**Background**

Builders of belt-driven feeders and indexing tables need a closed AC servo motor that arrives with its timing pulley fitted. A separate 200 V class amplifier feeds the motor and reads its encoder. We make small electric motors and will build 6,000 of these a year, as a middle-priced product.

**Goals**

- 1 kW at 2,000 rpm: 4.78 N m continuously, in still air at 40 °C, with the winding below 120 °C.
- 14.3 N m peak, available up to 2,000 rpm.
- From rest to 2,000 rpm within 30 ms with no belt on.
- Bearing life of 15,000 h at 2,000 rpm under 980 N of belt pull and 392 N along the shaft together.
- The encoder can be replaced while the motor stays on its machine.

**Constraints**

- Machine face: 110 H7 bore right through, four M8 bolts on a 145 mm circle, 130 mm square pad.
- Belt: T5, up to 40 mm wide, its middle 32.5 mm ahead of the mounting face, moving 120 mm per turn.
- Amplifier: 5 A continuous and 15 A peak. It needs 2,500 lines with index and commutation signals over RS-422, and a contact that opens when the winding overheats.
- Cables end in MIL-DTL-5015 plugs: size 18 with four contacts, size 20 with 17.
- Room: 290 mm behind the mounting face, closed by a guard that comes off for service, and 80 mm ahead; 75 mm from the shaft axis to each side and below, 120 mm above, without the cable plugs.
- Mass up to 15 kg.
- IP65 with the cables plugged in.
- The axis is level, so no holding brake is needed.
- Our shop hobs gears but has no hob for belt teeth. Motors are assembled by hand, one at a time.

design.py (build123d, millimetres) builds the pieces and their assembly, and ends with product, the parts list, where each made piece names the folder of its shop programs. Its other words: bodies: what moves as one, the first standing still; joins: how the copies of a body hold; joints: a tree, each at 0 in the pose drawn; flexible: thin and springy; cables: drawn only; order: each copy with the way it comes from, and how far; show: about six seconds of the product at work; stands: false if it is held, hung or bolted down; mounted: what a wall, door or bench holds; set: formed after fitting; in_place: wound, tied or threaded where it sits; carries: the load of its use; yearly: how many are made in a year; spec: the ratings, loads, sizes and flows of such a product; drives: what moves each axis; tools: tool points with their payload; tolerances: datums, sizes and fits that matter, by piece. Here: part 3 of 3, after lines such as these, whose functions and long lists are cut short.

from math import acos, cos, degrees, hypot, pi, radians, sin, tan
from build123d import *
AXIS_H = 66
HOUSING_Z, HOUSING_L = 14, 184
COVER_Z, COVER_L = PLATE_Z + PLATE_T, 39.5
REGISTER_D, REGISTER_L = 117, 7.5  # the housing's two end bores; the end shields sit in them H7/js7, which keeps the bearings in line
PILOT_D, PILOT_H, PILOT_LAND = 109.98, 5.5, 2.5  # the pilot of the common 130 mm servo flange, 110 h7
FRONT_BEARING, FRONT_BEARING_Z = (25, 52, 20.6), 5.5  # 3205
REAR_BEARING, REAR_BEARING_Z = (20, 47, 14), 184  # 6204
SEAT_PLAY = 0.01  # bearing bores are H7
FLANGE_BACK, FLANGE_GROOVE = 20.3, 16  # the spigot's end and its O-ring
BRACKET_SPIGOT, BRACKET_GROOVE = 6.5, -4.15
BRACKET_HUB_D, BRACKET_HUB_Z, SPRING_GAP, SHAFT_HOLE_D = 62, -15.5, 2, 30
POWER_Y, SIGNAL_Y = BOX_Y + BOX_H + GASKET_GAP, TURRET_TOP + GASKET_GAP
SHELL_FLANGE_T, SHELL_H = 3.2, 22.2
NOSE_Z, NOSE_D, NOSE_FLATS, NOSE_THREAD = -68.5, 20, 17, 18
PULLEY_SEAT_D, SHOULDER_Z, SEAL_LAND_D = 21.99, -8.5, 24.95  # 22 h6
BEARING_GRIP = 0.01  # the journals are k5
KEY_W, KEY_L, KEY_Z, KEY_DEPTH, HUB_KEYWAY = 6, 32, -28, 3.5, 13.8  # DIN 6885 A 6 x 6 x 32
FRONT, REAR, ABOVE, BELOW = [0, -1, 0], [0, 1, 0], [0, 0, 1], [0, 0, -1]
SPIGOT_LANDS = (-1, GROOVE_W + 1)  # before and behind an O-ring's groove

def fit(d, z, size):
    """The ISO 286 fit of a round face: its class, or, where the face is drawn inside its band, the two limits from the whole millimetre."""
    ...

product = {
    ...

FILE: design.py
    "tolerances": {
        "Housing": {"features": [fit(REGISTER_D, z, "H7") for z in (REGISTER_L / 2, HOUSING_L - REGISTER_L / 2)]},
        "Front flange": {"features": [*(fit(REGISTER_D, FLANGE_GROOVE + z, "js7") for z in SPIGOT_LANDS),
                                      fit(FRONT_BEARING[1] + SEAT_PLAY, FRONT_BEARING_Z + FRONT_BEARING[2] / 2, (0, 0.03)),  # H7
                                      fit(PILOT_D, -PILOT_H / 2, (-0.035, 0))]},  # h7
        "Rear bracket": {"features": [*(fit(REGISTER_D, BRACKET_GROOVE + z, "js7") for z in SPIGOT_LANDS),
                                      fit(REAR_BEARING[1] + SEAT_PLAY, BRACKET_HUB_Z / 2, (0, 0.025))]},  # H7
        "Shaft": {"features": [*(fit(bore + BEARING_GRIP, z + width / 2, (0.002, 0.011))  # k5
                                 for (bore, _, width), z in ((FRONT_BEARING, FRONT_BEARING_Z), (REAR_BEARING, REAR_BEARING_Z))),
                               fit(PULLEY_SEAT_D, KEY_Z, (-0.013, 0))]},  # h6
    },
    "stands": False, "mounted": ["Front flange-1"],
    "carries": [{"on": ["Pulley-1"], "newtons": 980}],
    "spec": {
        "grams": 13000,
        "size": [2 * AXIS_H, COVER_Z + COVER_L - NOSE_Z, AXIS_H + POWER_Y + SHELL_H],
        "volts": 200, "watts": 1000, "ip": 65,  # sealed so only with both plugs on
        "mates": [["Front flange-1", "PCD 145"], ["Shaft-1", "M10"]],
        "loads": [{"on": "Pulley-1", "newtons": 980, "way": [0, 0, -1]}, {"on": "Shaft-1", "newtons": 392, "way": REAR}, {"joint": "shaft", "newton_metres": 14.3}],
    },
}
